We build handling equipment to order, one customer at a time. Several customers move racks of aluminium profiles between workshops on narrow floor tracks, and we want to offer them a remote controlled rail transfer cart.

1. Volume: about 40 a year. Production cost at most 16,000 euros each, and no tooling that 40 a year can't repay.
2. Payload: 5,000 kg, centred, spread over the deck or standing on at least four rack feet, which may stand near the deck's edge.
3. Deck: flat, at least 2,500 x 900 mm, no higher than 650 mm above the rail head.
4. Track: 18 kg/m rails flush with the floor, heads 40 mm wide, 650 mm apart between the heads. Curves down to 4 m radius on the centre line.
5. Overall length up to 3,300 mm. Width up to 1,300 mm, counting anything that swings out in a curve.
6. Speed: at least 18 m/min fully loaded on the level, adjustable down to a crawl. A normal stop from full speed takes at most 0.5 m.
7. Supply: the customer's 5 kVA floor transformer puts 36 V AC across the two running rails. The frame, covers and controls must not be live.
8. Control: by radio from up to 50 m, with a wired handset as fallback. Emergency stops at both ends, and light and sound while it moves.
9. It must stop by itself for an obstacle on the track, in both directions.
10. Environment: indoor, with metal dust and wet floor cleaning. Electrics to IP54.
11. A dead cart must be free to be pushed or towed away.
12. The control electrics must be exchangeable as one unit on site within an hour.
13. It must be lifted with slings by a 2 t hall crane.

# The design

**What load and track ask**

I allow 1,500 kg for the cart, so 6,500 kg rolls on four wheels: 16 kN each. A stiff frame on uneven rails loads one diagonal more, so I take 26 kN for one wheel. One of four rack feet brings 12.3 kN. With 1.5 % rolling resistance the loaded cart needs 0.96 kN to roll, and 1.1 kN more to reach 0.34 m/s in 2 s.

**Four wheels round a 4 m curve**

With a wheelbase of 1,375 mm, fixed wheels would stand 10 degrees across the rails and climb them. One pivoted axle frame at each end would steer, but would bring half the cart's load to the middle of a cross member. I put each wheel in its own swivelling box, directly under a long beam that runs over the rail.

A kingpin in two bushes could carry each box. Its bushes must stand well apart to take the tilting moment, and that costs deck height. A four-point slewing ring, 250 mm outside and 35 mm high, takes load and tilting moment in one bought part.

Each wheel has one flange, on its inner side, which can steer it only one way. A tie rod therefore joins the two boxes at each end. Its arms reach 105 mm inward and 160 mm toward the cart's middle. At 4 m the inner wheel needs 10.8 degrees and the outer 9.1, and this linkage gives both. Stops allow 15 degrees. The side panels over the wheels ride on the boxes, so they never meet the wheels.

**A deck at 580 mm**

From the top of the wheel flange upward come a 16 mm gap, the box's top plate, the ring, a 22 mm pad, a 160 mm beam and the 10 mm deck. With a 300 mm tread the deck stands 580 mm above the rail. On about 30 mm of rail head, 26 kN presses with 26,000/(300 x 30) = 2.9 MPa, modest for a hardened crane wheel.

The long beams are 160 x 80 x 12.5 mm box section in S235. With half the payload at midspan, 24.5 kN x 1.375 m/4 = 8.4 kN m, and 180 cm3 gives 47 MPa. A rack foot at the deck's end, 0.7 m past the wheel, asks about the same. One at the side edge bends the side band, between stiffeners 410 mm apart, with 12,300 x 410/4/20,400 = 62 MPa. The long beams could do with a thinner wall, so weight could come out here later. Seven channels cross between the beams. The deck is S355, because a rack foot between beams stresses it to an estimated 165 MPa, still to be tested.

**Motors that lie beside the wheels**

Two driven wheels carry 32 kN. At a friction of 0.15 they pull 4.8 kN against the 2.1 kN needed, so driving all four would buy nothing.

Each reducer sits on the inner end of its axle, with only about 40 mm left to the cart's centreline. The motor must therefore point back outward, past the wheel. Its 120 mm body and the 340 mm flange need over 230 mm between axes. Catalogue reducers of this torque hold their shafts much closer together. I design a flat three-stage reducer with 259 mm between motor and axle.

The stages are 17:75, 17:68 and 17:67, together 69.5:1. A 600 W motor gives 3.8 N m at 1,500 rpm, so a wheel gets 3.8 x 69.5 x 0.9 = 238 N m. Both together pull 3.2 kN at 20.3 m/min. At the motor's peak of 9.5 N m a wheel gets 595 N m. A pin 109 mm above the axle holds the case in a fork with 5.5 kN, and its bronze block bears 5,500/(24 x 16) = 14 MPa.

Axles run in spherical roller bearings 22211, in cast housings screwed to two milled seats.

**Current through the wheels, none in the frame**

Shoes sliding on flush rails would plough through dirt and water. The wheels touch the rail anyway, so they take the current, and a spring-loaded brush takes it from each tread. Brush and wheel swivel together. Two wheels share each rail, so one dirty spot doesn't break the supply.

All four wheels are insulated from their hubs by phenolic laminate, 5 mm thick in the sleeve that carries the load, which leaves the frame dead while no dust bridges it. Under 26 kN the sleeve bears 26,000/(110 x 30) = 8 MPa on the hub.

**Stopping, and seeing what is ahead**

The controller slows the cart in 2 s, over 0.34 m. Spring-applied brakes on the motors then hold it. They also close in an emergency or when power fails. Their 2 x 8 x 69.5/0.15 = 7.4 kN exceeds the friction, so in an emergency stop the wheels may slide. A lockable hand release frees each brake for pushing. Its switch keeps the cart from being driven until the release is home.

A laser sensor at each end is set to 1 m. It sees only its own line, about 420 mm above the rail.

**Made forty at a time**

Forty carts need 160 wheels, 320 bearing housings and 80 reducer cases. That repays sand-casting patterns but not dies. Housings and reducer castings have 1.5 degrees of draft and mostly 4 mm radii. One housing serves both sides of a wheel, and one reducer case serves left and right, which saves patterns.

Plate is laser-cut and sections are sawn, so a customer's special deck costs a new cutting file. Seats for the rings are milled after welding, the frame's four in one clamping, so that the wheels stand in one plane. Gears and pinions are case-hardened and the wheels hardened and ground.

Motors, brakes, bearings, slewing rings, sensors, radio and switchgear are bought.

**Cables, assembly and service**

Cables from the far end run in three 22 mm tubes through the cross beams. Each wheel box has a slack loop. All outside cables end in 15 keyed plugs on the back of the cabinet. With the front skirt, the aerial, four strap bolts and the plugs undone, it slides out whole.

The frame is welded upside down, milled and painted. Rings, boxes and tie rods follow, then complete wheel sets with their drives, collectors, cabinet, and last the skirts and buffers. A motor comes out sideways once its panel and the panel's carrier are off.

**Check against the brief**

The model below still lacks the insulation monitor of point 7 and the bumpers of point 9; each holds up its release.

1. Cost: not costed, which must be done against the 16,000 euros before release. Laser-cut plate, sawn sections, shared castings and bought rings serve it.
2. Payload: to be tested. The beams hold by calculation, at 47 of S235's 235 MPa; the deck is still to be proved under overload.
3. Deck: met, 2,800 x 1,000 mm at 580 mm, for 2,500 x 900 mm and at most 650 mm.
4. Track and curve: met by geometry, with 15 degrees of swivel for 10.8 needed. The flanges reach 20 mm below the rail head and, with their side play, up to 30 mm inward from it, so they need a groove at least 35 mm wide and 25 mm deep inside each rail, which the buyer has yet to confirm. How freely the flanges steer the loaded boxes is to be tested.
5. Size: met. Length is 2,914 of 3,300 mm over the buffers, to which the bumpers of point 9 may add 193 mm at each end, and width at most 1,153 mm with the boxes at their stops. In a 4 m curve a deck corner reaches 645 mm outward and the pendant's pocket 606 mm inward, together 1,251 mm, which the bumpers' corners may widen only to 1,300.
6. Speed: met by calculation, 20.3 m/min for 18. A knob sets it lower, but without speed feedback, so the crawl under load is to be tested. One controller feeds both motors in parallel, so in a curve the slower inner motor takes more current, which is to be tested. Stopping: 0.34 of 0.5 m by calculation, met if radio and relays answer within 0.16/0.34 = 0.47 s, which is to be measured.
7. Supply: met, about 1.6 kW at rated load, or 36 V x 68 A = 2.4 of the 5 kVA. Dead frame: missed in part. Frame and covers are insulated from the wheels, but brush dust could bridge the insulators and must be wiped off at service. A monitor must watch the insulation between frame and rails, and stop the cart and give an alarm while the frame is still dead. Still to be worked out are its place, as the cabinet's plate has no 36 x 90 mm left for a usual one, and its response value, as a frame that touches earthed steel also shows it the rails' leakage through a wet floor. The manual has the rails switched off for any cleaning, as a standing cart still rests on their 36 V.
8. Emergency stops: met, one on the cabinet's door in front and one in the rear skirt. Light and sound: met, as the beacons' relay drops out 3 s after the command ends, and the stop takes 2 s. Without that delay they would be dark over the last 0.34 m. The wired handset is a bought pendant with a stop key and two hold-to-run direction keys, on 3 m of cable with a plug for the door's socket. It comes with the cart, but is neither drawn nor listed in the model, so it must be ordered besides. It may measure 60 x 45 mm across to stand in its pocket. Radio range: to be tested.
9. Obstacles: missed in part. Something low, or beside the beam, is not seen. The operator, the emergency stops and the buffers remain. Each end needs a pressure-sensitive bumper ahead of the buffers, full width, close to the floor and lower than the cabinet, that trips the emergency stop. It must yield further than that stop takes, at an assumed friction of 0.1 on wet rails 6,500 x 0.34²/(2 x 3,200) = 0.12 m plus the brakes' delay, both to be tested; 193 mm of length is free at each end. Its depth and its mounting are still to be worked out.
10. IP54: missed in part. The cabinet has gaskets and filtered vents. The contacts behind the rear stop button, which would otherwise stand open to dust and washing water, lie in a sealed housing with the skirt as its lid. Both are still to be tested, and the current collectors are open. A question to the buyer: may the collectors stay open, like the rails? Motors, brakes, sensors and beacons must still be bought to that rating.
11. Pushing: met by the hand releases. A loaded cart needs about 1 kN plus the reducers' drag, so a truck must push it at the buffers or take it on a rigid bar. Each end has a towing eye for that bar, as the bumper of point 9 will stand before the buffers. It takes a 16 mm pin. At 5 kN, over twice the 2.1 kN that starting asks, it bends the end band's 6 mm web with an estimated 5,000 x 68/4/888 = 96 MPa. The eye ends 22 mm behind the buffers' faces, so stops at the track's end must meet the buffers alone.
12. Exchange within an hour: to be tested.
13. Lifting: the estimated 1,500 kg suits the 2 t crane. Its four M16 lugs take 1.5 t hoist rings, which must be ordered besides. If only two of these carry it, on slings at 45 degrees, each bears 1,500/(2 x 0.71) = 1,060 kg. The M16 lugs and their seams must still be calculated and proof-loaded.

design.py (build123d, millimetres) builds the pieces and their assembly, and ends with product, the parts list, where each made piece names the folder of its shop programs. Its other words: bodies: what moves as one, the first standing still; joins: how the copies of a body hold; joints: a tree, each at 0 in the pose drawn; stops: copies that meet at the end of a range; loops: pins that close a linkage; couples: gears, screws, belts and cables; rolls: how it runs on the floor; springs: their two ends; cables: drawn only; order: each copy with the way it comes from, and how far; show: about six seconds of the product at work; along: threaded on before the wire is fixed; carries: the load of its use; yearly: how many are made in a year; spec: the ratings, loads, sizes and flows of such a product; drives: what moves each axis; tools: tool points with their payload. Part 1 of 5:

FILE: design.py
"""Narrow 5 t rail transfer cart, fed with 36 V from its rails and driven by radio.

x runs across, y along the track with the cabinet at -y. The flange tips lie at z = 0, the rail head at RAIL_Z.
At a wheel station, u runs outward from the swivel's axis and v toward the cart's middle.
"""

import math
from collections import defaultdict, namedtuple

from build123d import *


# Threads and fits
PITCH = {3: 0.5, 4: 0.7, 5: 0.8, 6: 1, 8: 1.25, 10: 1.5, 12: 1.75, 16: 2}
CORE = {3: 2.5, 4: 3.3, 5: 4.2, 6: 5, 8: 6.8, 10: 8.5, 12: 10.2, 16: 14}
CLEAR = {3: 3.4, 4: 4.5, 5: 5.5, 6: 6.6, 8: 9, 10: 11, 12: 13.5, 16: 17.5}
BEARING_FIT, SLIP = 0.01, 0.04  # on the shaft: k6 and f7
HUB_PRESS, SLEEVE_PRESS, GEAR_PRESS, BUSH_PRESS = 0.09, 0.05, 0.04, 0.08  # interference on the diameter
DRAFT, CAST_R = 1.5, 4
EDGE_BREAK = 0.5  # on the cut edges of deck, corner posts, skirts and panels
SEAL_LEAD, SEAL_LEAD_ANGLE = {25: 22.5, 50: 46.4, 55: 51.3}, 20  # DIN 3760: a shaft, and the small end of the lead-in that a lip passes over

# Track: 18 kg/m rails, flush in the floor
GAUGE, RAIL_HEAD, RAIL_Z = 650, 40, 20
RAIL_X = (GAUGE + RAIL_HEAD) / 2

# Deck and edge band
DECK_W, DECK_L, DECK_T, DECK_R, DECK_LIP = 1000, 2800, 10, 45, 5
DECK_Z = RAIL_Z + 580
UNDER_Z = DECK_Z - DECK_T
SIDE_X, END_Y, CORNER_R = DECK_W / 2 - DECK_LIP, DECK_L / 2 - DECK_LIP, DECK_R - DECK_LIP
FLAT_X, FLAT_Y = SIDE_X - CORNER_R, END_Y - CORNER_R
BAND_H, BAND_W, BAND_T = 80, 40, 6
BAND_Z = UNDER_Z - BAND_H
POST_T = 4
BUFFER_D, BUFFER_L, BUFFER_X, BUFFER_Z, BUFFER_STUD = 88, 56, 378, 540, 36
BUFFER_PLATE_D, BUFFER_PLATE_T = 90, 6
TOW_ROOT, TOW_R, TOW_T, TOW_HOLE = 80, 20, 12, 18

# Frame
BEAM_W, BEAM_H, BEAM_T, BEAM_R, BEAM_CAP_T = 80, 160, 12.5, 19, 6
CROSS_H, CROSS_W, CROSS_T, CROSS_L = 140, 60, 8, 2 * RAIL_X - BEAM_W
STIFFENER_T, STIFFENER_H, STIFFENER_Y = 10, 108, (200, 520, 850, 1260)
BUFFER_BLOCK_L = 100
CONDUIT_D, CONDUIT_T, CONDUIT_HOLE, CONDUIT_X, CONDUIT_Y, SIGNAL_Y = 22, 1.5, 22.5, 48, 730, 1220
CONDUIT_Z = UNDER_Z - CROSS_H / 2
CONDUIT_LIES = CONDUIT_Z - (CONDUIT_HOLE - CONDUIT_D) / 2  # on the bottom of its holes
ANGLE_W, ANGLE_T, TAB_L = 40, 6, 45

# Skirts
SKIRT_T, SKIRT_Z, SKIRT_TOP, SKIRT_GAP = 4, RAIL_Z + 120, BAND_Z - 3, 1
SCREW_EDGE, SCREW_LOW, SCREW_THIRD = 13, 168, 432
SCREW_HIGH = SKIRT_Z + BAND_Z - SCREW_LOW
BAY_NEAR, BAY_FAR = 355, 1020
STATION_Y = (BAY_NEAR + BAY_FAR) / 2
CROSS_Y = (230, STATION_Y, 1150)
NOTCH_Y, NOTCH_W, NOTCH_Z, NOTCH_R = 1142, 126, 419, 8
LUG_W, LUG_T, LUG_THREAD, LUG_X = 100, 16, 16, 482
STAY_T, STAY_H, STAY_Y, STAY_Z = 10, 55, NOTCH_Y - 35, 450
OPENING_X, OPENING_W, OPENING_Z, OPENING_H = 44, 414, 190, 217
SENSOR_WINDOW = (OPENING_X, 421, 52, 35)  # middle, sill, width, height
BEACON_WINDOW = (-314, 293, 65, 51)
SIDE_WINDOW = (1232, 278, 85, 84)
WINDOW_R = 5
REAR_STOP = (-200, 420)
STOP_BOX_W, STOP_BOX_L, STOP_BOX_T, STOP_BOX_POST, STOP_BOX_THREAD = 90, 65, 4, 13, 10
STOP_BOX_SCREWS = [(x, y) for x in (-38, 38) for y in (-38, 38)]
POCKET_Y, POCKET_Z, POCKET_W, POCKET_D, POCKET_H = 176, 418, 70, 54, 152
POCKET_TAB_W, POCKET_TAB_H, POCKET_SCREW = 55, 62, 70
THIN, THIN_R = 2, 2  # cabinet, pocket and brackets: sheet and bend radius
BRACKET_W, BRACKET_LIP, BRACKET_L, BRACKET_DROP, BRACKET_PITCH, DEVICE_IN = 44, 20, 90, 10, 30, 50
PANEL_U, PANEL_L, PANEL_Z, PANEL_TOP = 152, 624, 130, 474
PANEL_SCREWS = [(-292, 190), (292, 190), (-292, 455), (0, 455), (292, 455)]
REMOTE_AT, REMOTE_TURN = (412, 1178), 58

# Wheel, hub and axle, along u
TREAD_D, FLANGE_D, WHEEL_W, FLANGE_W, FLANGE_R, ROOT_R, FLANGE_SLOPE = 300, 340, 90, 20, 6, 5, 10
AXLE_Z = RAIL_Z + TREAD_D / 2
RIM_D, WEB_T, WEB_SEAT_D, WHEEL_BORE = 230, 30, 200, 120
HUB_L, HUB_D, HUB_FLANGE_D, HUB_FLANGE_T, HUB_BORE = 100, 110, 190, 20, 65
LINER_T, WHEEL_PCD, WHEEL_BOLTS = 5, 156, 6
BUSH_D, BUSH_BORE, BUSH_L = 18, 12.5, 34
CLAMP_OD, CLAMP_ID, CLAMP_T, FACE_INSULATOR_D = 190, 122, 12, 196
COLLAR_D, COLLAR_W, LAND_D = 76, 8, 64
ROLLER = (55, 100, 25)  # spherical roller bearing 22211
ROLLER_U, RING_T, AXLE_U, NUT_PITCH, RELIEF_W, RELIEF_D = 89, 1, 128, 2, 4, 52
LOCKNUT_D, LOCKNUT_T = 75, 11
AXLE_SEAL, STUB_SEAL = (LAND_D, 80, 8), (50, 72, 8)
STUB_D, STUB_PLAY, STUB_WASHER_D, STUB_WASHER_T = 40, 0.07, 54, 10  # the pressed gear takes 0.03 of the play
HUB_KEY, STUB_KEY = (18, 11, 80, 7), (12, 8, 90, 5)  # DIN 6885 A: width, height, length, depth in the shaft

# L-shaped bearing housing and its covers
HOUSING_U, HOUSING_W, HOUSING_D, HOUSING_WEB = 70, 65, 140, 30
SEAT_H, FOOT_T, FOOT_END, FOOT_SCREW, FOOT_CUTTER, FOOT_CORNER = 105, 22, 100, 83, 16, 30
RELIEF_VALVE_Z = (AXLE_SEAL[2] + ROLLER_U - RING_T - HOUSING_U) / 2  # between seal and bearing
HOUSING_MID = HOUSING_U + HOUSING_W / 2
HOUSING_STEP = ROLLER_U - RING_T - HOUSING_U
COVER_T, COVER_PCD, COVER_BORE, COVER_WEB = 8, 120, 88, 5
COVER_U = HOUSING_U + HOUSING_W
COVER_SPIGOT = COVER_U - ROLLER_U - ROLLER[2] - RING_T

# Swivel and wheel box
SWIVEL = 15  # of the box on the inner rail
PAD_D, PAD_T, PAD_SLOT_L, PAD_SLOT_W, EAR_W, EAR_R, STOP_D, STOP_R, STOP_L = 250, 22, 130, 40, 30, 172, 24, 150, 50
PAD_Z = UNDER_Z - BEAM_H - PAD_T
SLEW_OD, SLEW_RACE, SLEW_ID, SLEW_H, SLEW_STEP, SLEW_SINK = 250, 180, 100, 35, 5, 13
SLEW_OUTER_PCD, SLEW_INNER_PCD, SLEW_SCREWS = 220, 130, 6
SPIGOT_H, SPIGOT_PLAY, RING_SEAT_D = 3, 0.1, 190  # both rings' seats are milled this deep after welding, round the spigots that centre them
TOP_T, TOP_IN, TOP_V = 20, 172, 135
TOP_Z = PAD_Z - SLEW_H + SPIGOT_H - TOP_T
BOX_U, SEAT_T, SEAT_W, CHEEK_T, CHEEK_U, SLOT_U, SLOT_Z = 145, 25, 78, 16, 126, 60, 316
SEAT_STOCK, SEAT_CUTTER = 2, 20  # after welding, both seats of a housing are milled from the box's side, with the flank of one cutter
SEAT_U, SEAT_END = 74, 84  # from the wheel's middle to a seat's inner edge; from the axle to where a seat runs out, short of the inside corner
ARCH_U = BOX_U - 1  # the seat bars' milled edges stand proud of the cross plates
SEAT_Z, BOX_V, SEAT_BAR_T = AXLE_Z + SEAT_H, SEAT_H - SEAT_STOCK, SEAT_T - SEAT_STOCK
CHEEK_H = TOP_Z - SEAT_Z - SEAT_BAR_T
CARRIER_T, CARRIER_L, CARRIER_LEG, CARRIER_LEDGE, CARRIER_BAR = 6, 610, 40, 28, 345
CARRIER_U = PANEL_U - CARRIER_T
SNIPE_L, SNIPE_W = 30, 8  # off both corners of the carrier's ledge, which swing toward the long beam
CARRIER_SCREWS, CARRIER_THREAD, SINK_D = [(v, TOP_Z + TOP_T / 2) for v in (-100, 0, 100)], 17, 17.92
CABLE_ARM_T, CABLE_ARM_H, CABLE_ARM_V, CABLE_ARM_END = 8, 40, -60, -285
CABLE_ARM_Z, CABLE_U = SEAT_Z + SEAT_BAR_T + CABLE_ARM_H / 2, {"motor A": -201, "motor B": -233, "brake": -265}
FORK_T, FORK_PRONG, FORK_PLAY, TORQUE_PIN_D = 16, 20, 0.3, 24
FORK_TAIL, FORK_LOW, FORK_TOP, FORK_THREAD = -75, 268, 345, 22
FORK_SCREWS = [(v, SEAT_Z + SEAT_BAR_T / 2) for v in (-30, 5, 40)]  # M10; their friction holds 12 kN
TORQUE_BUSH_W, TORQUE_BUSH_H, TORQUE_BUSH_T = 44, 40, FORK_T

# Steering: at each end a tie rod joins the left box to the right, so that the one flange that bears on its rail steers both
TIE_U, TIE_V, TIE_ARM_W = -105, 160, 52  # the arms lean inward, so that both axles point at the curve's centre, within 1.1 mrad up to the stops
TIE_SPACER_D, TIE_SPACER_T, TIE_HEX, TIE_THREAD, TIE_ENGAGED, TIE_RELIEF_D, TIE_RELIEF_W = 24, 15, 19, 40, 22, 13, 6
EYE_BORE, EYE_D, EYE_W, EYE_BALL_D, EYE_BALL_W, EYE_REACH, EYE_SHANK, EYE_THREAD = 16, 38, 15, 28.6, 21, 64, 22, 28  # female rod end M16
TIE_Z = TOP_Z + TOP_T + TIE_SPACER_T + EYE_BALL_W / 2
TIE_SPAN = 2 * (RAIL_X + TIE_U)

# Reducer: x along its line of centres, z from the motor's face inward
REDUCER_U, REDUCER_TILT = 166, 25
PINION, BACKLASH = 17, 0.15
MODULE = {"first": 1.5, "second": 2, "output": 2.5}
TEETH = {"first": 75, "second": 68, "output": 67}
CENTRES = {stage: MODULE[stage] * (PINION + TEETH[stage]) / 2 for stage in MODULE}
THIRD_S = CENTRES["output"]
SECOND_S = THIRD_S + CENTRES["second"]
INPUT_S = SECOND_S + CENTRES["first"]
PINION_Z = {"first": (58, 80), "second": (29, 55), "output": (57, 93)}
RIM_Z = {"first": (60, 78), "second": (31, 53), "output": (59, 91)}
GEAR_HUB = {"first": (28, 46, 55, 78), "second": (32, 54, 31, 57), "output": (60, 90, 59, 91)}  # bore, outside, from, to
GEAR_KEY = {"first": (8, 7, 20, 4), "second": (10, 8, 22, 5), "output": (12, 8, 28, 5)}  # a small key in the thin sleeve, whose press fit carries 900 N m
CASE_R, CASE_TAIL_R, CASE_WALL, CASE_FLOOR, FLOOR_Z, SPLIT_Z, LID_Z = 100, 84, 8, 10, 26, 96, 118
SPINE_R, SPINE_TAIL_R, BAR_S, BAR_T, BAR_R, EAR_D, EAR_H, SPOT_D = 52, 40, 135, 57, 17, 20, 30, 15
B6205, B6203, B61911 = (25, 52, 15), (17, 40, 12), (55, 80, 13)
B6304 = (20, *B6205[1:])  # the slim second shaft's bearing: it takes a 6205's seat, and its smaller bore leaves the shaft a shoulder
INPUT_SEAL, OUTPUT_SEAL = (25, 40, 7), (55, 72, 8)
SEAT_Z0, SEAT_Z1, POCKET_BORE = FLOOR_Z - B6205[2], SPLIT_Z + B6205[2], 42
SLEEVE_OUT, SLEEVE_COLLAR, END_PLAY = 2, (66, 6), 0.3
CAP_W, CAP_T, CAP_RIM, CAP_SUNK = 79, 6, 5, 2
CAP_SCREWS = [(THIRD_S - 32, 0), (INPUT_S + 32, 0), *[(s, t) for s in (147, 227) for t in (-27, 27)]]
DOWEL_D, DOWEL_L, DOWEL_IN, DOWEL_SLOT_L = 8, 20, 11, 9
PLUG_D, PLUG_PITCH, PLUG_L = 16, 1.5, 12
DRAIN_D, DRAIN_PITCH, DRAIN_L, DRAIN_R = 10, 1, 8, 84
WEEP_W, WEEP_DEEP, WEEP_FROM, WEEP_TO = 6, 4, 25, 50

# Motor, 36 V DC, 600 W at 1500 rpm, with its brake
MOTOR_D, MOTOR_L, MOTOR_FLANGE_D, MOTOR_FLANGE_T, MOTOR_PCD, PILOT_D, PILOT_H = 120, 228, 160, 10, 140, 60, 3
MOTOR_SHAFT_D, MOTOR_SHAFT_L, MOTOR_KEY, BRAKE_KEY = 14, 30, (5, 5, 20, 3), (5, 5, 16, 3)
MOTOR_NM, MOTOR_PEAK_NM, MOTOR_RPM, EFFICIENCY = 3.8, 9.5, 1500, 0.9
LEADS_X, LEADS_Y, LEADS_Z = 12, 78, 110
BRAKE_D, BRAKE_L, BRAKE_PCD, BRAKE_DISC, BRAKE_PLATE, BRAKE_HUB, BRAKE_LEAD = 103, 42.8, 90, 7, 6, 30, 24
LEVER_Z, LEVER_L, LEVER_D, LEVER_SWING, YOKE_R, YOKE_T, YOKE_W, YOKE_PIN = 30, 160, 8, 10, 54, 3, 12, 6
SWITCH_L, SWITCH_W, SWITCH_T, SWITCH_PLUNGER = 20, 9, 6.5, 1.5
SWITCH_Z = LEVER_Z - YOKE_W / 2 - SWITCH_PLUNGER - SWITCH_W / 2
FAN_Z, FAN_L, COWL_Z, COWL_L, COWL_T, COWL_SCREW = 280, 20, 212, 96, 1.5, 8
RATIO = math.prod(teeth / PINION for teeth in TEETH.values())

# Current collector: the wheel takes the current from the rail, and a brush takes it from the tread, at the axle's height
# A name in _V is a distance from the axle toward the cart's end
ARM_T, ARM_R, ARM_W, ARM_KNEE, ARM_BOLT_Z, ARM_BOLT_U = 8, 10, 70, 310, 335, 20
BLOCK_L, BLOCK_H, BLOCK_V, BLOCK_BOLT_U, GUIDE_PITCH = 110, 40, 265, 23, 50
ARM_Z = AXLE_Z + (BLOCK_L + ARM_T) / 2
BRUSH_U, BRUSH_V = FLANGE_W / 2, TREAD_D / 2  # in the middle of the tread
BRUSH_L, BRUSH_W, BRUSH_H, BRUSH_BOLT, BRUSH_EDGE = 90, 32, 38, 29, 2
SHOE_W, SHOE_H, SHOE_SLOT = 48, 34, 18
SHOE_V = BRUSH_V + BRUSH_H - SHOE_SLOT
SHOE_BACK = SHOE_V + SHOE_H
GUIDE_D, GUIDE_OD, GUIDE_CAP_D, GUIDE_CAP_T, GUIDE_HEX, GUIDE_HEAD, GUIDE_STUD = 12, 16, 26, 3, 19, 8, 13
BRUSH_WEAR, BRUSH_LIFT, GUIDE_PLAY = 10, 15, 0.3
SPRING_OD, SPRING_WIRE, SPRING_COILS, SPRING_FREE = 22, 1.8, 8, 85
SPRING_L = BLOCK_V - GUIDE_CAP_T - SHOE_BACK
CABLE_LUG_T, CABLE_LUG_L, CLIP_U, CLIP_Z, CLIP_DROP = 1.5, 24, -100, 335, 14

# Cabinet: x from its middle, y back from its front edge, z up from its underside
CABINET_W, CABINET_D, CABINET_H, CABINET_RIM = OPENING_W + 8, 390, OPENING_H + 8, 18
CABINET_AT = Vector(OPENING_X, -END_Y + SKIRT_T + 2, OPENING_Z - 4)
DOOR_Y, DOOR_T, DOOR_GAP, DOOR_TOP_GAP, DOOR_SWING = 37, 5, 3, 6, 100  # stiff enough for the one bolt to press the gasket all round
DOOR_W, DOOR_H = CABINET_W - 2 * THIN - 2 * DOOR_GAP, CABINET_H - 2 * THIN - DOOR_GAP - DOOR_TOP_GAP
CONTROLS = {"lamp": (-134, 107), "key": (-74, 107), "stop": (-10, 107), "selector": (51, 103), "socket": (108, 102), "knob": (142, 67)}
CONTROL_HOLE, SOCKET_D, SOCKET_PITCH, POT_D = 22.3, 16, 20, 10
LATCH_X, LATCH_Z, LATCH_L, LATCH_W, LATCH_D, LATCH_THROW, LATCH_T = -158, 37, 90, 32, 8, 14, 1.2
LATCH_SCREWS = [(x, y) for x in (-38, 0, 38) for y in (-11, 11)]
LATCH_RISE = LATCH_T + LATCH_D / 2 + 0.1

# Inside the cabinet
HINGE_D, HINGE_L, HINGE_PIN, HINGE_Z = 10, 40, 5.5, (50, 170)
STRAP_W, STRAP_T, STRAP_L, STRAP_FOOT, STRAP_Y, STRAP_BOLT_Z = 40, 4, 240, 36, (110, 330), 185
CLINCH_HOLE, STANDOFF_HOLE, STANDOFF_L = 8.7, 7.1, 10
DOOR_FOAM, DOOR_SQUEEZE, LID_FOAM, LID_SQUEEZE = 10, 3, 3, 1  # gaskets at door and lid and filters on both vents make it IP54
FRAME_Y, LID_FRAME_T, LID_SPACER_D = DOOR_Y + DOOR_T + DOOR_FOAM - DOOR_SQUEEZE, 4, 8
WALL_H = CABINET_H - LID_FRAME_T
VENT_Y, VENT_Z, VENT_W, FILTER_W, FILTER_T, FILTER_PITCH, HOOD_W, HOOD_H, MAT_W, MAT_T, VENT_FAN_L = 220, 88, 82, 110, 4, 96, 84, 14, 78, 8, 22
BOOT_BORE, BOOT_D, BOOT_H = 7.6, 12, 10  # drawn free: a boot stretches 5 % over its stud
CHASSIS_W, CHASSIS_D, CHASSIS_T, CHASSIS_Y = 380, 270, 5, 232
CHASSIS_SCREWS = [(x, y) for x in (-181, 181) for y in (-126, 126)]
AERIAL_AT, SMA_D, SMA_PITCH = (141, 378), 6.35, 0.706
GLAND_D, GLAND_THREAD = 16, 1.5
Coupling = namedtuple("Coupling", "nose pitch flats tail plug_d plug_l riser first step z")  # the last three place its row in the back wall
COUPLINGS = {"Power": Coupling(20, 1.5, 24, 22, 26, 46, 75, -170, 36, 194), "Signal": Coupling(12, 1, 19, 18, 15, 40, 60, 2, 30, 149)}
SOCKET_MOUNT, SOCKET_COLLAR, SOCKET_NOSE = 10, 4, 16
SOCKET_ROWS = {"Power": ("front left rail", "left motor A", "left motor B", "rear left rail", "rear right rail", "right motor B", "right motor A", "front right rail"),
               "Signal": ("left brake", "right brake", "rear stop", "rear beacon", "rear sensor", "front beacon", "front sensor")}
SOCKETS = {name: (kind, row.first + k * row.step, row.z) for kind, row in COUPLINGS.items() for k, name in enumerate(SOCKET_ROWS[kind])}
FOOT_H = 3
Unit = namedtuple("Unit", "body foot places")  # on the chassis: its body (x, y, height), where one of its two screws lies from its middle, and each copy's middle
GEAR = {
    "Main breaker": Unit((36, 72, 70), (0, 43), [(-155, -85)]), "Motor breaker": Unit((20, 60, 60), (0, 36), [(-118, -90), (-92, -90)]),
    "Fuse holder": Unit((22, 36, 40), (0, 25), [(-62, -95)]), "Converter": Unit((55, 80, 35), (0, 47), [(0, -81)]),
    "Precharge resistor": Unit((16, 50, 16), (0, 31), [(-39, -75)]),
    "Soft start": Unit((44, 60, 50), (0, 37), [(-162, 10)]), "Heat sink": Unit((80, 70, 35), (0, 42), [(-96, 2)]),
    "Main contactor": Unit((38, 50, 70), (0, 32), [(-34, 13)]), "Capacitor": Unit((76, 76, 143), (32, 32), [(-134, 93), (-54, 93)]),
    "Motor controller": Unit((96, 130, 50), (0, 72), [(42, 56)]), "Radio receiver": Unit((65, 110, 45), (0, 62), [(141, 45)])}
RECTIFIER, RECTIFIER_SCREW, STUD_H = (60, 36, 24), 25, 8
STUDS = {
    "Main breaker": {"left in": (-9, -26), "right in": (9, -26), "left out": (-9, 26), "right out": (9, 26)},
    "Motor breaker": {"in": (0, 22), "out": (0, -22), "contact": (0, -8)},
    "Main contactor": {"in": (-9, 8), "out": (9, 8), "coil": (9, -16), "mirror": (-9, -16)},
    "Precharge resistor": {"in": (0, -18), "out": (0, 18)},
    "Rectifier": {"left": (-22, 9), "right": (-6, 9), "+": (8, -9), "-": (22, 9)},
    "Soft start": {"in": (0, -20), "out": (-12, 18), "-": (12, 0)},
    "Capacitor": {"+": (-16, 0), "-": (16, 0)},
    "Motor controller": {"B+": (34, 50), "B-": (-20, 50), "M+": (-12, 0), "M-": (12, 0), "commands": (-20, -50), "ready": (-34, -34), "throttle": (34, -50)},
    "Converter": {"in +": (-14, -8), "in -": (-14, 28), "out": (14, -30)},
    "Fuse holder": {"in": (0, 10), "out": (0, -10)},
    "Radio receiver": {"lead": (0, 10), "aerial": (22, 45)}}
BOARD_AT, BOARD_W, BOARD_D, BOARD_T, BOARD_LIFT = (105, -72), 140, 90, 1.6, 10
BOARD_SCREWS = [(x, y) for x in (-65, 65) for y in (-40, 40)] + [(-3, -24), (-3, 24)]
POLE_PITCH = 3.96  # JST VH
HEADERS = {  # on the relay board: middle, and the poles of each lead; no two have as many poles, so no plug fits another's place
    "supply": ((-54, 38), {"supply": 2}), "brakes": ((-31, 38), {"left brake": 4, "right brake": 4}), "front": ((-2, 38), {"front sensor": 3, "front beacon": 2}),
    "rear": ((34, 38), {"rear stop": 4, "rear sensor": 3, "rear beacon": 2, "fan": 2}), "radio": ((52, 21), {"radio": 6}),
    "switchgear": ((-45, -38), {"breakers": 2, "commands": 5}), "contactor": ((-22, -38), {"contactor": 3}),
    "door": ((6, -38), {"lamp": 2, "key": 2, "stop": 4, "selector": 2}), "socket": ((44, -38), {"socket": 4})}


# ---------------------------------------------------------------- outlines and features that several pieces share

UP = (Align.CENTER, Align.CENTER, Align.MIN)
DOWN = (Align.CENTER, Align.CENTER, Align.MAX)


def polar(r, degrees, about=(0, 0)):
    return about[0] + r * math.cos(math.radians(degrees)), about[1] + r * math.sin(math.radians(degrees))


def circle_of(d, count, start=0):
    return [polar(d / 2, start + 360 * k / count) for k in range(count)]


def stepped(start, steps, edge=0.5, inside=False):
    """The (r, z) outline of a shaft or a bore from its steps (diameter, end), every outside corner chamfered."""
    way, points = (1 if inside else -1), []
    for k, (d, end) in enumerate(steps):
        r = d / 2
        drop = [way * (steps[j][0] - d) / 2 if 0 <= j < len(steps) else 2 * edge for j in (k - 1, k + 1)]
        first, last = (min(edge, max(v, 0)) if v > 0.2 else 0 for v in drop)
        points += [(r + way * first, start), (r, start + first), (r, end - last), (r + way * last, end)]
        start = end
    return [p for p, q in zip(points, [None, *points]) if q is None or math.dist(p, q) > 1e-6]


def seal_lead(outline, d, end):
    """A shaft's outline with a lip seal's lead-in in place of the chamfer between its diameter d and its face at z = end."""
    k = next(k for k, (r, z) in enumerate(outline) if z == end and d / 2 - 1.1 < r < d / 2)
    way = 1 if k + 1 < len(outline) and outline[k + 1][1] > end else -1
    r, small, points = outline[k + way][0], SEAL_LEAD[d] / 2, list(outline)
    points[k], points[k + way] = (small, end), (r, end + way * (r - small) / math.tan(math.radians(SEAL_LEAD_ANGLE)))
    return points


def half_section(outside, inside=None):
    """The face between two (r, z) outlines that run the same way, to be revolved about z."""
    inside = inside or [(0, outside[0][1]), (0, outside[-1][1])]
    with BuildSketch(Plane.XZ) as section:
        with BuildLine():
            Polyline(*outside, *inside[::-1], close=True)
        make_face()
    return section.sketch


def centred(outline, d):
    """The inside of a shaft with 60 degree centre holes, d across."""
    (_, start), (_, end), depth = outline[0], outline[-1], d / 2 / math.tan(math.radians(30))
    return [(d / 2, start), (0, start + depth), (0, end - depth), (d / 2, end)]


def turned(outside, inside=None):
    with BuildPart() as piece:
        revolve(half_section(outside, inside), Axis.Z)
    return piece.part


def corners_at(sketch, *points):
    return [sketch.vertices().sort_by_distance((*p, 0))[0] for p in points]


def folded(line, t, r, plane=Plane.XY):
    """The section of sheet t thick, bent at radius r along its mid-line."""
    line = [Vector(p) for p in line]
    normals = [(b - a).normalized().rotate(Axis.Z, 90) for a, b in zip(line, line[1:])]
    mitres = [(m + n) * (t / 2 / (1 + m.dot(n))) for m, n in zip([normals[0], *normals], [*normals, normals[-1]])]
    with BuildSketch() as section:
        with BuildLine():
            Polyline(*[p + m for p, m in zip(line, mitres)], *[p - m for p, m in zip(line, mitres)][::-1], close=True)
        make_face()
        for p, mitre, m, n in zip(line[1:], mitres[1:], normals, normals[1:]):
            inward = mitre * math.copysign(1, m.cross(n).Z)
            fillet(section.vertices().sort_by_distance(p + inward)[0], r)
            fillet(section.vertices().sort_by_distance(p - inward)[0], r + t)
    return plane * section.sketch


def drafted(plan, z, height):
    """A part of a casting that narrows from its plan at z, upward or downward."""
    prism = Solid.extrude(plan.faces()[0], (0, 0, abs(height)))
    solid = prism.draft(prism.faces() - prism.faces().filter_by(Plane.XY), Plane.XY, DRAFT)
    return Pos(0, 0, z) * (solid if height > 0 else solid.mirror(Plane.XY))


def foot_of(casting, z):
    """The edges round what stands on a casting's flat face at z."""
    return casting.faces().filter_by(Plane.XY).sort_by(lambda face: abs(face.center().Z - z))[0].inner_wires()[0].edges()


def inside_edges(casting):
    """The edges in a casting's inside corners."""
    def hollow(edge):
        first, second = (face.normal_at(edge @ 0.5) for face in (casting.faces().filter_by(lambda face: edge in face.edges()) * 2)[:2])
        return first.dot(second) < 0.9 and casting.is_inside(edge @ 0.5 + (first - second) * 0.3)

    return casting.edges().filter_by(hollow)


def tapped(d, depth):
    """A blind thread, drilled three pitches deeper."""
    CounterBoreHole(CORE[d] / 2, d / 2, depth, depth + 3 * PITCH[d])


def key_slot(key, d, z, side=1):
    """The seat of a parallel key in a shaft along z, on its +x or -x side."""
    width, _, length, depth = key
    with BuildSketch(Plane((side * (d / 2 - depth), 0, z), x_dir=(0, 0, 1), z_dir=(side, 0, 0))) as slot:
        SlotOverall(length, width)
    return slot.sketch


def keyway_to(key, d):
    return d / 2 + key[1] - key[3] + 0.3


def keyway(key, d, start):
    """The section of a hub's keyway, toward +x."""
    with BuildSketch(Plane.XY.offset(start)) as way:  # keyways and key seats have corners of R0.25, drawn sharp
        Rectangle(keyway_to(key, d), key[0], align=(Align.MIN, Align.CENTER))
    return way.sketch


def channel(height, width, wall):
    with BuildSketch() as section:
        Rectangle(height, width, align=(Align.CENTER, Align.MIN))
        with Locations((0, wall)):
            Rectangle(height - 2 * wall, width, align=(Align.CENTER, Align.MIN), mode=Mode.SUBTRACT)
    return section.sketch


def tapped_angle(length, across, along):
    """A length of skirt angle with M6 holes in its x leg."""
    with BuildPart() as angle:
        with BuildSketch():
            Rectangle(ANGLE_W, ANGLE_T, align=Align.MIN)
            Rectangle(ANGLE_T, ANGLE_W, align=Align.MIN)
        extrude(amount=length / 2, both=True)
        with Locations(*[Location((across, 0, z), (90, 0, 0)) for z in along]):
            Hole(3, ANGLE_T)
    return angle.part


def holes(d, points):
    with Locations(*points):
        Circle(d / 2, mode=Mode.SUBTRACT)


def window(middle, sill, width, height):
    """A device's window in a skirt, with the two threads of its bracket."""
    with Locations((middle, sill + height / 2)):
        RectangleRounded(width, height, WINDOW_R, mode=Mode.SUBTRACT)
    holes(4, bracket_screws(middle, sill))


def bracket_screws(middle, sill, *_):
    return [(middle + side * BRACKET_PITCH / 2, sill - BRACKET_DROP + THIN) for side in (-1, 1)]


def skirt_blank(start, end):
    with Locations(((start + end) / 2, (SKIRT_Z + SKIRT_TOP) / 2)):
        RectangleRounded(end - start, SKIRT_TOP - SKIRT_Z, 2)


def hand_edges(plate):
    """The edges of a plate's outline and openings, on both sides; screws and controls cover those of its round holes."""
    return [edge for face in plate.faces().filter_by(Plane.XY) for wire in face.wires() if wire.edges()[1:] for edge in wire.edges()]


def skirt_screws(*columns):
    return [(x, z) for x in columns for z in (SCREW_LOW, SCREW_HIGH)]


END_SCREWS = skirt_screws(SCREW_EDGE - FLAT_X, 0, FLAT_X - SCREW_EDGE)
CORNER_SCREWS = skirt_screws(BAY_FAR + SCREW_EDGE, FLAT_Y - SCREW_EDGE)
MIDDLE_SCREWS = skirt_screws(SCREW_EDGE - BAY_NEAR, 0, BAY_NEAR - SCREW_EDGE) + [(side * (BAY_NEAR - SCREW_EDGE), SCREW_THIRD) for side in (-1, 1)]
POCKET_SCREWS = [(POCKET_Y + side * POCKET_SCREW, POCKET_Z) for side in (-1, 1)]
HANGER_L, HANGER_MID = BAND_Z - SKIRT_Z, (BAND_Z + SKIRT_Z) / 2
HANGER_HOLES = [side * (SCREW_HIGH - HANGER_MID) for side in (-1, 1)]
BAY_HOLES = HANGER_HOLES + [side * (SCREW_THIRD - HANGER_MID) for side in (-1, 1)]  # it serves either way up
END_RAIL_L, END_RAIL_HOLE, TAB_HOLE = 2 * (FLAT_X - ANGLE_W), CABINET_AT.Z - SCREW_LOW, SCREW_HIGH - BAND_Z + TAB_L / 2


# ---------------------------------------------------------------- frame

def make_deck_plate():
    with BuildPart() as deck:
        with BuildSketch():
            RectangleRounded(DECK_W, DECK_L, DECK_R)
        extrude(amount=DECK_T / 2, both=True)
        chamfer(hand_edges(deck), EDGE_BREAK)
    return deck.part


def make_side_band():
    with BuildPart() as band:
        extrude(channel(BAND_H, BAND_W, BAND_T), FLAT_Y, both=True)
    return band.part


BUFFER_DROP = BUFFER_Z - BAND_Z - BAND_H / 2


def make_end_band():
    with BuildPart() as band:
        extrude(channel(BAND_H, BAND_W, BAND_T), FLAT_X, both=True)
        with Locations(*[Location((BUFFER_DROP, 0, side * BUFFER_X), (90, 0, 0)) for side in (-1, 1)]):
            Hole(CLEAR[16] / 2, BAND_T)
    return band.part


def make_buffer_block():
    with BuildPart() as block:  # fills the band between buffer and long beam
        Box(BAND_H - 2 * BAND_T, BAND_W - BAND_T, BUFFER_BLOCK_L)
        with Locations(Location((BUFFER_DROP, 0, 0), (90, 0, 0))):
            Hole(8)
    return block.part


def make_buffer_plate():
    with BuildPart() as plate:  # the buffer clamps it to the band
        with BuildSketch():
            Circle(BUFFER_PLATE_D / 2)
            Circle(CLEAR[16] / 2, mode=Mode.SUBTRACT)
        extrude(amount=BUFFER_PLATE_T / 2, both=True)
    return plate.part


def make_towing_eye():
    with BuildPart() as eye:  # lies flat against the end band, for the fork of a rigid bar with a 16 mm pin
        with BuildSketch():
            Circle(TOW_R)
            Polygon((-TOW_R, 0), (TOW_R, 0), (TOW_ROOT / 2, TOW_R), (-TOW_ROOT / 2, TOW_R), align=None)
            Circle(TOW_HOLE / 2, mode=Mode.SUBTRACT)
        extrude(amount=TOW_T / 2, both=True)
    return eye.part


def make_corner_post():
    with BuildPart() as post:
        with BuildSketch():
            Circle(CORNER_R)
            Circle(CORNER_R - POST_T, mode=Mode.SUBTRACT)
            Rectangle(CORNER_R, CORNER_R, align=Align.MIN, mode=Mode.INTERSECT)
        extrude(amount=UNDER_Z - SKIRT_Z)
        outside, inside = post.faces().filter_by(GeomType.CYLINDER).sort_by(SortBy.AREA, reverse=True)
        chamfer([*outside.edges().sort_by(Axis.Z)[:-1], inside.edges().sort_by(Axis.Z)[0]], EDGE_BREAK)  # its top is welded, and the hangers cover its inner edges
    return post.part


def make_long_beam():
    with BuildPart() as beam:
        with BuildSketch():
            RectangleRounded(BEAM_W, BEAM_H, BEAM_R)
            RectangleRounded(BEAM_W - 2 * BEAM_T, BEAM_H - 2 * BEAM_T, BEAM_R - BEAM_T, mode=Mode.SUBTRACT)
        extrude(amount=END_Y - BAND_W - BEAM_CAP_T, both=True)
    return beam.part


def make_beam_cap():
    with BuildPart() as cap:  # shuts the long beam and takes the buffer's thrust; vented for welding
        with BuildSketch():
            RectangleRounded(BEAM_W, BEAM_H, BEAM_R)
            holes(6, [(0, BEAM_T + 4 - BEAM_H / 2)])
        extrude(amount=BEAM_CAP_T / 2, both=True)
    return cap.part


def make_cross_beam():
    with BuildPart() as beam:
        extrude(channel(CROSS_H, CROSS_W, CROSS_T), CROSS_L / 2, both=True)
        with Locations(*[Location((0, 0, k * CONDUIT_X), (90, 0, 0)) for k in (-1, 0, 1)]):
            Hole(CONDUIT_HOLE / 2, CROSS_T)
    return beam.part


def make_stiffener():
    reach = SIDE_X - BAND_T - RAIL_X - BEAM_W / 2
    toe, snipe = reach + BAND_T - BAND_W - 2, 10
    with BuildPart() as plate:  # from the long beam into the band, its corners sniped for the seams
        with BuildSketch():
            Polygon((0, -STIFFENER_H), (2 * snipe, -STIFFENER_H), (toe - snipe, BAND_T + 1 - BAND_H), (reach - snipe, BAND_T + 1 - BAND_H),
                    (reach, BAND_T + snipe - BAND_H), (reach, -BAND_T - snipe), (reach - snipe, -BAND_T - 1), (toe, -BAND_T - 1), (toe, 0),
                    (snipe, 0), (0, -snipe), align=None)
        extrude(amount=STIFFENER_T / 2, both=True)
    return plate.part


PAD_THREADS = circle_of(SLEW_OUTER_PCD, SLEW_SCREWS)


def make_swivel_pad():
    with BuildPart() as pad:  # z = 0 is the ring's seat; all four are milled in one plane on the welded frame
        with BuildSketch() as plan:
            Circle(PAD_D / 2)
            for side in (-1, 1):  # the ears that stop the swivel
                with Locations(Rot(0, 0, 180 + side * SWIVEL) * Pos(EAR_R / 2 + SLEW_ID / 4, side * (STOP_D + EAR_W) / 2)):
                    RectangleRounded(EAR_R - SLEW_ID / 2, EAR_W, 5)
        extrude(plan.sketch, PAD_T)
        Cylinder((SLEW_RACE - SPIGOT_PLAY) / 2, SPIGOT_H, align=DOWN)
        chamfer(pad.edges().sort_by(Axis.Z)[0], 0.5)
        with BuildSketch() as slot:  # welded to the beam round this slot too
            SlotOverall(PAD_SLOT_L, PAD_SLOT_W, rotation=90)
        extrude(slot.sketch, PAD_T, both=True, mode=Mode.SUBTRACT)
        with Locations(*PAD_THREADS):
            Hole(6)
    return pad.part


def make_lifting_lug():
    with BuildPart() as lug:  # takes an M16 swivel hoist ring of 1.5 t through the skirt's notch, so that the sling stands clear of the deck's edge
        with BuildSketch():
            Rectangle(LUG_W, LUG_W / 2, align=(Align.CENTER, Align.MIN))
            Circle(LUG_W / 2)
            Circle(LUG_THREAD / 2, mode=Mode.SUBTRACT)
        extrude(amount=LUG_T / 2, both=True)
    return lug.part


STAY_L = LUG_X - LUG_T / 2 - RAIL_X - BEAM_W / 2


def make_lug_stay():
    with BuildPart() as stay:  # leads the hoist ring's moment into the long beam
        with BuildSketch():
            Rectangle(STAY_L, STAY_H, align=Align.MIN)
        extrude(amount=STAY_T / 2, both=True)
    return stay.part


def make_skirt_hanger():
    return tapped_angle(HANGER_L, ANGLE_W - SCREW_EDGE, HANGER_HOLES)


def make_bay_hanger():
    return tapped_angle(HANGER_L, ANGLE_W - SCREW_EDGE, BAY_HOLES)


def make_end_rail():
    return tapped_angle(END_RAIL_L, END_RAIL_HOLE, [0])


def make_skirt_tab():
    return tapped_angle(TAB_L, ANGLE_W - SCREW_EDGE, [TAB_HOLE])


STRAP_HOLE = CABINET_AT.Z + STRAP_BOLT_Z - UNDER_Z
STRAP_LINE = [(STRAP_T / 2, -STRAP_L), (STRAP_T / 2, -STRAP_T / 2), (STRAP_FOOT, -STRAP_T / 2)]


def make_cabinet_strap():
    with BuildPart() as strap:  # y out from the cabinet's side, z up to the deck
        extrude(folded(STRAP_LINE, STRAP_T, STRAP_T, Plane.YZ), STRAP_W / 2, both=True)
        with Locations(Location((0, 0, STRAP_HOLE), (90, 0, 0))):
            Hole(CLEAR[6] / 2, STRAP_T)
    return strap.part


def conduit(length):
    with BuildPart() as tube:
        with BuildSketch():
            Circle(CONDUIT_D / 2)
            Circle(CONDUIT_D / 2 - CONDUIT_T, mode=Mode.SUBTRACT)
        extrude(amount=length)
    return tube.part


def make_power_conduit():
    return conduit(2 * CONDUIT_Y)


def make_signal_conduit():
    return conduit(CONDUIT_Y + SIGNAL_Y)


# ---------------------------------------------------------------- skirts: x along the wall, y the height above the flange tips

def make_front_skirt():
    with BuildPart() as skirt:
        with BuildSketch():
            skirt_blank(SKIRT_GAP - FLAT_X, FLAT_X - SKIRT_GAP)
            with Locations((OPENING_X, OPENING_Z + OPENING_H / 2)):
                RectangleRounded(OPENING_W, OPENING_H, 2, mode=Mode.SUBTRACT)
            window(*SENSOR_WINDOW)
            window(*BEACON_WINDOW)
            holes(CLEAR[6], END_SCREWS)
        extrude(amount=SKIRT_T / 2, both=True)
        chamfer(hand_edges(skirt), EDGE_BREAK)
    return skirt.part


def make_rear_skirt():
    with BuildPart() as skirt:
        with BuildSketch():
            skirt_blank(SKIRT_GAP - FLAT_X, FLAT_X - SKIRT_GAP)
            window(*SENSOR_WINDOW)
            holes(CONTROL_HOLE, [REAR_STOP])
            holes(CLEAR[4], [(REAR_STOP[0] + x, REAR_STOP[1] + z) for x, z in STOP_BOX_SCREWS])
            holes(CLEAR[6], END_SCREWS)
        extrude(amount=SKIRT_T / 2, both=True)
        chamfer(hand_edges(skirt), EDGE_BREAK)
    return skirt.part


def corner_skirt_plan():
    skirt_blank(BAY_FAR, FLAT_Y - SKIRT_GAP)
    with Locations((NOTCH_Y, SKIRT_TOP)):  # open to the lifting lug
        RectangleRounded(NOTCH_W, 2 * (SKIRT_TOP - NOTCH_Z), NOTCH_R, mode=Mode.SUBTRACT)
    holes(CLEAR[6], CORNER_SCREWS)


def make_corner_skirt():
    with BuildPart() as skirt:
        with BuildSketch():
            corner_skirt_plan()
        extrude(amount=SKIRT_T / 2, both=True)
        chamfer(hand_edges(skirt), EDGE_BREAK)
    return skirt.part


def make_beacon_skirt():
    with BuildPart() as skirt:
        with BuildSketch():
            corner_skirt_plan()
            window(*SIDE_WINDOW)
        extrude(amount=SKIRT_T / 2, both=True)
        chamfer(hand_edges(skirt), EDGE_BREAK)
    return skirt.part


def make_middle_skirt():
    with BuildPart() as skirt:
        with BuildSketch():
            skirt_blank(-BAY_NEAR, BAY_NEAR)
            holes(CLEAR[6], MIDDLE_SCREWS)
        extrude(amount=SKIRT_T / 2, both=True)
        chamfer(hand_edges(skirt), EDGE_BREAK)
    return skirt.part


def make_pocket_skirt():
    with BuildPart() as skirt:
        add(make_middle_skirt())
        with Locations(*POCKET_SCREWS):
            Hole(2)
    return skirt.part


def make_wheel_panel():
    with BuildPart() as panel:
        with BuildSketch():
            with Locations((0, (PANEL_Z + PANEL_TOP) / 2)):
                RectangleRounded(PANEL_L, PANEL_TOP - PANEL_Z, 2)
            holes(CLEAR[6], PANEL_SCREWS)
        extrude(amount=SKIRT_T / 2, both=True)
        chamfer(hand_edges(panel), EDGE_BREAK)
    return panel.part


BEND = THIN + THIN_R  # how far a square bend in thin sheet reaches, outside
POCKET_LINE = [(side * x, z) for side, order in ((-1, 1), (1, -1))
               for x, z in [(POCKET_W / 2 + POCKET_TAB_W, THIN / 2), ((POCKET_W - THIN) / 2, THIN / 2), ((POCKET_W - THIN) / 2, POCKET_D - THIN / 2)][::order]]
POCKET_FLOOR = [(BEND - POCKET_H / 2 + THIN, POCKET_D - THIN / 2), ((THIN - POCKET_H) / 2, POCKET_D - THIN / 2), ((THIN - POCKET_H) / 2, THIN)]
POCKET_FLOOR_W = POCKET_W - 2 * BEND - THIN


def make_pendant_pocket():
    with BuildPart() as pocket:  # y up, z out from the skirt
        extrude(folded(POCKET_LINE, THIN, THIN_R, Plane.XZ.offset(-POCKET_H / 2)), POCKET_H - BEND, dir=(0, -1, 0))
        with Locations(*[(0, side * (POCKET_TAB_H + POCKET_H) / 2, 0) for side in (-1, 1)]):
            Box(2 * (POCKET_W + POCKET_TAB_W), POCKET_H, BEND, align=UP, mode=Mode.SUBTRACT)
        extrude(folded(POCKET_FLOOR, THIN, THIN_R, Plane.YZ), POCKET_FLOOR_W / 2, both=True)
        with Locations(*[(side * POCKET_SCREW, 0, 0) for side in (-1, 1)]):
            Hole(CLEAR[4] / 2, THIN)
    return pocket.part


SHELF_Z = BEND  # the top of a bracket's shelf over its window's sill
BRACKET_LINE = [(-THIN / 2, SHELF_Z - BRACKET_LIP), (-THIN / 2, SHELF_Z - THIN / 2), (BRACKET_L, SHELF_Z - THIN / 2)]
DEVICE_SCREWS = [(0, side * BRACKET_PITCH / 2) for side in (-1, 1)]


def make_device_bracket():
    with BuildPart() as bracket:  # y inward from the skirt's face, z up from the sill
        extrude(folded(BRACKET_LINE, THIN, THIN_R, Plane.YZ), BRACKET_W / 2, both=True)
        with Locations(*[Location((x, 0, z), (90, 0, 0)) for x, z in bracket_screws(0, 0)]):
            Hole(CLEAR[4] / 2, THIN)
        with Locations(*[(x, DEVICE_IN + y, SHELF_Z) for x, y in DEVICE_SCREWS]):
            Hole(CLEAR[4] / 2, THIN)
    return bracket.part


# ---------------------------------------------------------------- wheel box

TOP_HOLES = circle_of(SLEW_INNER_PCD, SLEW_SCREWS, 30)
RING_SEAT = [(RING_SEAT_D / 2, TOP_T / 2 - SPIGOT_H), (RING_SEAT_D / 2, TOP_T / 2)]
RING_SPIGOT = [((SLEW_ID - SPIGOT_PLAY) / 2, TOP_T / 2 - SPIGOT_H), *stepped(0, [(SLEW_ID - SPIGOT_PLAY, TOP_T / 2)])[2:]]


def make_top_plate():
    with BuildPart() as plate:  # x along u, y along v
        with BuildSketch() as plan:
            with Locations(((CARRIER_U - TOP_IN) / 2, 0)):
                RectangleRounded(CARRIER_U + TOP_IN, 2 * TOP_V, 8)
            SlotCenterPoint((TIE_U, TOP_V), (TIE_U, TIE_V), TIE_ARM_W)  # the steering arm
            fillet(corners_at(plan, *[(TIE_U + side * TIE_ARM_W / 2, TOP_V) for side in (-1, 1)]), 12)
            holes(CLEAR[12], TOP_HOLES)
            holes(CLEAR[16], [(TIE_U, TIE_V)])
            holes(CLEAR[8], [(0, 0)])  # drains the ring's bore
        extrude(amount=TOP_T / 2, both=True)
        revolve(half_section(RING_SEAT, RING_SPIGOT), Axis.Z, mode=Mode.SUBTRACT)
        with Locations(*[Location((CARRIER_U, v, 0), (0, 90, 0)) for v, _ in CARRIER_SCREWS]):
            tapped(8, CARRIER_THREAD)
    return plate.part


def make_mirrored_top_plate():
    with BuildPart() as plate:
        add(mirror(make_top_plate(), about=Plane.XZ, mode=Mode.PRIVATE))
    return plate.part

def wheel_arch(bottom):
    """A cross plate of the box from the top plate down, with the slot that the wheel runs in."""
    with Locations((0, (bottom + TOP_Z) / 2)):
        Rectangle(2 * ARCH_U, TOP_Z - bottom)
    with Locations((0, 0)):
        RectangleRounded(2 * SLOT_U, 2 * SLOT_Z, 12, mode=Mode.SUBTRACT)


SEAT_THREADS = [(side * HOUSING_MID, AXLE_Z - FOOT_SCREW) for side in (-1, 1)]
ARM_HOLES = [(side * ARM_BOLT_U, ARM_BOLT_Z) for side in (-1, 1)]
ARM_THREADS = [(BRUSH_U + u, z) for u, z in ARM_HOLES]


def seat_cut(plane, start, end):
    """What the cutter takes between two points of a seat, which lies along the plane's x with the metal toward +y."""
    with BuildSketch(plane) as cut:
        SlotCenterPoint(((start + end) / 2, -SEAT_CUTTER / 2), (end, -SEAT_CUTTER / 2), SEAT_CUTTER)
    return cut.sketch


def make_seat_plate():
    with BuildPart() as plate:  # x along u, y the height above the floor, z toward the axle
        with BuildSketch():
            wheel_arch(AXLE_Z - FOOT_END)
            holes(16, SEAT_THREADS)
        extrude(amount=SEAT_T / 2, both=True)
        seat = Plane((SEAT_U, AXLE_Z, SEAT_T / 2 - SEAT_STOCK), x_dir=(0, 1, 0), z_dir=(-1, 0, 0))
        extrude(seat_cut(seat, -FOOT_END, SEAT_END), BOX_U, dir=(1, 0, 0), mode=Mode.SUBTRACT)
        extrude(seat_cut(seat.offset(2 * SEAT_U), -FOOT_END, SEAT_END), BOX_U, dir=(-1, 0, 0), mode=Mode.SUBTRACT)
    return plate.part


def make_end_plate():
    with BuildPart() as plate:
        with BuildSketch():
            wheel_arch(SEAT_Z + SEAT_STOCK)
            holes(10, ARM_THREADS)
            holes(6, [(CLIP_U, CLIP_Z)])
        extrude(amount=CHEEK_T / 2, both=True)
    return plate.part


SEAT_BAR_THREAD = (HOUSING_MID, -FOOT_SCREW)


def make_seat_bar():
    with BuildPart() as bar:  # x along u, y along v, z up from the seat, which is milled to its height from the slewing ring's so that the four wheels stand in one plane
        with BuildSketch(Plane.XY.offset(-SEAT_STOCK)):
            with Locations((BOX_U - SEAT_W / 2, 0)):
                Rectangle(SEAT_W, 2 * BOX_V)
            holes(16, [SEAT_BAR_THREAD])
        extrude(amount=SEAT_T)
        extrude(seat_cut(Plane.YZ.offset(SEAT_U), -BOX_V, SEAT_END), SEAT_W, dir=(1, 0, 0), mode=Mode.SUBTRACT)
        with Locations(*[Location((BOX_U, v, z - SEAT_Z), (0, 90, 0)) for v, z in FORK_SCREWS]):  # any box can take a drive's torque fork
            tapped(10, FORK_THREAD)
    return bar.part


def make_mirrored_seat_bar():
    with BuildPart() as bar:
        add(mirror(make_seat_bar(), about=Plane.XZ, mode=Mode.PRIVATE))
    return bar.part


def make_cheek():
    with BuildPart() as cheek:
        with BuildSketch():
            Rectangle(2 * BOX_V, CHEEK_H)
        extrude(amount=CHEEK_T / 2, both=True)
    return cheek.part


def make_stop_post():
    with BuildPart() as post:
        Cylinder(STOP_D / 2, STOP_L, align=UP)
    return post.part


CARRIER_LINE = [(CARRIER_T / 2, PANEL_Z + 5), (CARRIER_T / 2, PANEL_TOP - CARRIER_T / 2), (CARRIER_LEDGE, PANEL_TOP - CARRIER_T / 2)]


def make_panel_carrier():
    with BuildPart() as carrier:  # y inward from the panel, z the height above the floor; it comes off to let the motor out
        extrude(folded(CARRIER_LINE, CARRIER_T, CARRIER_T, Plane.YZ), CARRIER_L / 2, both=True)
        with BuildSketch(Plane.XZ):
            RectangleRounded(CARRIER_L - 2 * CARRIER_LEG, 2 * CARRIER_BAR, 20)
            with Locations(*PANEL_SCREWS):
                Circle(3)
        extrude(amount=-CARRIER_T, mode=Mode.SUBTRACT)
        end = CARRIER_L / 2
        with BuildSketch(Plane.XY.offset(PANEL_TOP)):
            Polygon((end, CARRIER_LEDGE), (end - SNIPE_L, CARRIER_LEDGE), (end, CARRIER_LEDGE - SNIPE_W), align=None)
            mirror(about=Plane.YZ)
        extrude(amount=-CARRIER_T, mode=Mode.SUBTRACT)
        with Locations(*[Location((v, 0, z), (90, 0, 0)) for v, z in CARRIER_SCREWS]):
            CounterSinkHole(CLEAR[8] / 2, SINK_D / 2, CARRIER_T, 90)
    return carrier.part


CABLE_HOLES = [(u, 0) for u in CABLE_U.values()]


def make_cable_arm():
    root = -BOX_U - FORK_T
    with BuildPart() as arm:  # x along u; its three glands grip the drive's cables ahead of their slack loops
        with BuildSketch() as plan:
            with Locations(((root + CABLE_ARM_END) / 2, 0)):
                Rectangle(root - CABLE_ARM_END, CABLE_ARM_H)
            fillet(plan.vertices().group_by(Axis.X)[0], 10)
            holes(GLAND_D, CABLE_HOLES)
        extrude(amount=CABLE_ARM_T / 2, both=True)
    return arm.part


TORQUE_V, TORQUE_Z = polar(BAR_T, REDUCER_TILT + 90, polar(BAR_S, REDUCER_TILT, (0, AXLE_Z)))


def make_torque_fork():
    slot, width, tip = TORQUE_BUSH_W + FORK_PLAY, TORQUE_BUSH_W + 2 * FORK_PRONG, TORQUE_Z - TORQUE_BUSH_H / 2 - 4
    with BuildPart() as fork:  # x along v, y the height above the floor; open downward, and screwed on once the seats are milled
        with BuildSketch() as plan:
            with Locations((FORK_TAIL, FORK_LOW)):
                Rectangle(TORQUE_V - FORK_TAIL, FORK_TOP - FORK_LOW, align=Align.MIN)
            with Locations((TORQUE_V, tip)):
                Rectangle(width, FORK_TOP - tip, align=(Align.CENTER, Align.MIN))
                RectangleRounded(slot, 2 * TORQUE_BUSH_H + 24, 8, mode=Mode.SUBTRACT)
            chamfer(plan.vertices().group_by(Axis.Y)[0], 4)
            fillet(corners_at(plan, (FORK_TAIL, FORK_LOW), (FORK_TAIL, FORK_TOP), (TORQUE_V + width / 2, FORK_TOP), (TORQUE_V - width / 2, FORK_LOW)), 6)
            holes(CLEAR[10], FORK_SCREWS)
        extrude(amount=FORK_T / 2, both=True)
    return fork.part


def make_torque_bush():
    with BuildPart() as bush:  # greased, it slides in the fork; 14 MPa in its bore at the peak of 5.5 kN
        with BuildSketch() as plan:
            Rectangle(TORQUE_BUSH_W, TORQUE_BUSH_H)
            chamfer(plan.vertices(), 2)
            Circle(TORQUE_PIN_D / 2, mode=Mode.SUBTRACT)
        extrude(amount=TORQUE_BUSH_T)
        chamfer(bush.edges().filter_by(GeomType.CIRCLE), 0.5)
    return bush.part


TIE_END = TIE_SPAN / 2 - EYE_REACH + TIE_ENGAGED
TIE_NECK = TIE_END - TIE_THREAD
TIE_ROD = stepped(-TIE_END, [(EYE_BORE, -TIE_NECK), (TIE_RELIEF_D, TIE_RELIEF_W - TIE_NECK), (2 * TIE_HEX, TIE_NECK - TIE_RELIEF_W), (TIE_RELIEF_D, TIE_NECK), (EYE_BORE, TIE_END)], 1.5)


def make_tie_rod():
    with BuildPart() as rod:  # right-hand thread at +z, left-hand at -z: turning it sets the wheels parallel
        revolve(half_section(TIE_ROD), Axis.Z)
        extrude(hexagon(TIE_HEX, -TIE_END), 2 * TIE_END, mode=Mode.INTERSECT)
    return rod.part


# ---------------------------------------------------------------- wheel set: z along the axle, outward

WHEEL_HOLES = circle_of(WHEEL_PCD, WHEEL_BOLTS)
WEB_SUNK = 2


def wheel_section(stock=0):
    """Half the wheel's section in (r, z); with stock on its machined faces, that of the casting."""
    side, root, web = WHEEL_W / 2 + stock, FLANGE_W - WHEEL_W / 2 + stock, WEB_T / 2 + stock
    tread, tip, rim, seat, sunk = TREAD_D / 2 + stock, FLANGE_D / 2 + stock, RIM_D / 2, WEB_SEAT_D / 2, WEB_T / 2 - WEB_SUNK
    crest = root - (tip - tread) * math.tan(math.radians(FLANGE_SLOPE))
    dish = lambda z: rim - 4 + 4 * (z - sunk) / (WHEEL_W / 2 - sunk)
    face = [(WHEEL_BORE / 2 - stock, web), (seat - stock, web), (seat + WEB_SUNK, sunk), (dish(sunk), sunk), (dish(side), side)]
    lean = stock and side * math.tan(math.radians(DRAFT)) * 2
    with BuildSketch() as section:
        with BuildLine():
            Polyline(*face, (tread, side), (tread + lean, root), (tip, crest), (tip + lean / 4, -side), *[(r, -z) for r, z in face[::-1]], close=True)
        make_face()
        fillet(corners_at(section, (dish(sunk), sunk), (dish(sunk), -sunk)), 8)
        fillet(corners_at(section, (tread + lean, root)), ROOT_R)
        fillet(corners_at(section, (tip, crest)), FLANGE_R)
        if not stock:
            chamfer(corners_at(section, (tread, side), (tip, -side)), 2)
            chamfer(corners_at(section, (WHEEL_BORE / 2, web), (WHEEL_BORE / 2, -web)), 1)
    return section.sketch


def make_wheel():
    with BuildPart() as wheel:  # tread and flange suit an 18 kg/m rail
        revolve(Plane.XZ * wheel_section(), Axis.Z)
        with Locations(*WHEEL_HOLES):
            Hole(BUSH_D / 2)
    return wheel.part


LINER_Z = -WEB_T / 2 - LINER_T
HUB_OUTSIDE = stepped(-HUB_L / 2, [(HUB_D, LINER_Z - HUB_FLANGE_T), (HUB_FLANGE_D, LINER_Z), (HUB_D + BUSH_PRESS, HUB_L / 2)], 1)
HUB_INSIDE = stepped(-HUB_L / 2, [(HUB_BORE, HUB_L / 2)], 1.5, inside=True)


def make_wheel_hub():
    with BuildPart() as hub:
        revolve(half_section(HUB_OUTSIDE, HUB_INSIDE), Axis.Z)
        extrude(keyway(HUB_KEY, HUB_BORE, -HUB_L / 2), HUB_L, mode=Mode.SUBTRACT)
        with Locations(*WHEEL_HOLES):
            Hole(6)
    return hub.part


LINER_OUTSIDE = stepped(LINER_Z, [(WEB_SEAT_D, -WEB_T / 2), (WHEEL_BORE + BUSH_PRESS, WEB_T / 2 + 2)])
LINER_INSIDE = stepped(LINER_Z, [(HUB_D, WEB_T / 2 + 2)], 1, inside=True)


def make_hub_insulator():
    with BuildPart() as liner:  # keeps the rail's 36 V off the axle
        revolve(half_section(LINER_OUTSIDE, LINER_INSIDE), Axis.Z)
        with Locations(*WHEEL_HOLES):
            Hole(CLEAR[12] / 2)
    return liner.part


BUSH_OUTSIDE = stepped(0, [(BUSH_D - 0.1, BUSH_L)])
BUSH_INSIDE = [(BUSH_BORE / 2, 0), (BUSH_BORE / 2, BUSH_L)]


def make_bolt_insulator():
    return turned(BUSH_OUTSIDE, BUSH_INSIDE)


def make_face_insulator():
    with BuildPart() as ring:  # the six bolts' 240 kN press it and the hub insulator's flange with 16 MPa, and hold the wheel with 36 kN
        with BuildSketch():
            Circle(FACE_INSULATOR_D / 2)
            Circle(CLAMP_ID / 2, mode=Mode.SUBTRACT)
            holes(BUSH_D, WHEEL_HOLES)
        extrude(amount=LINER_T)
    return ring.part
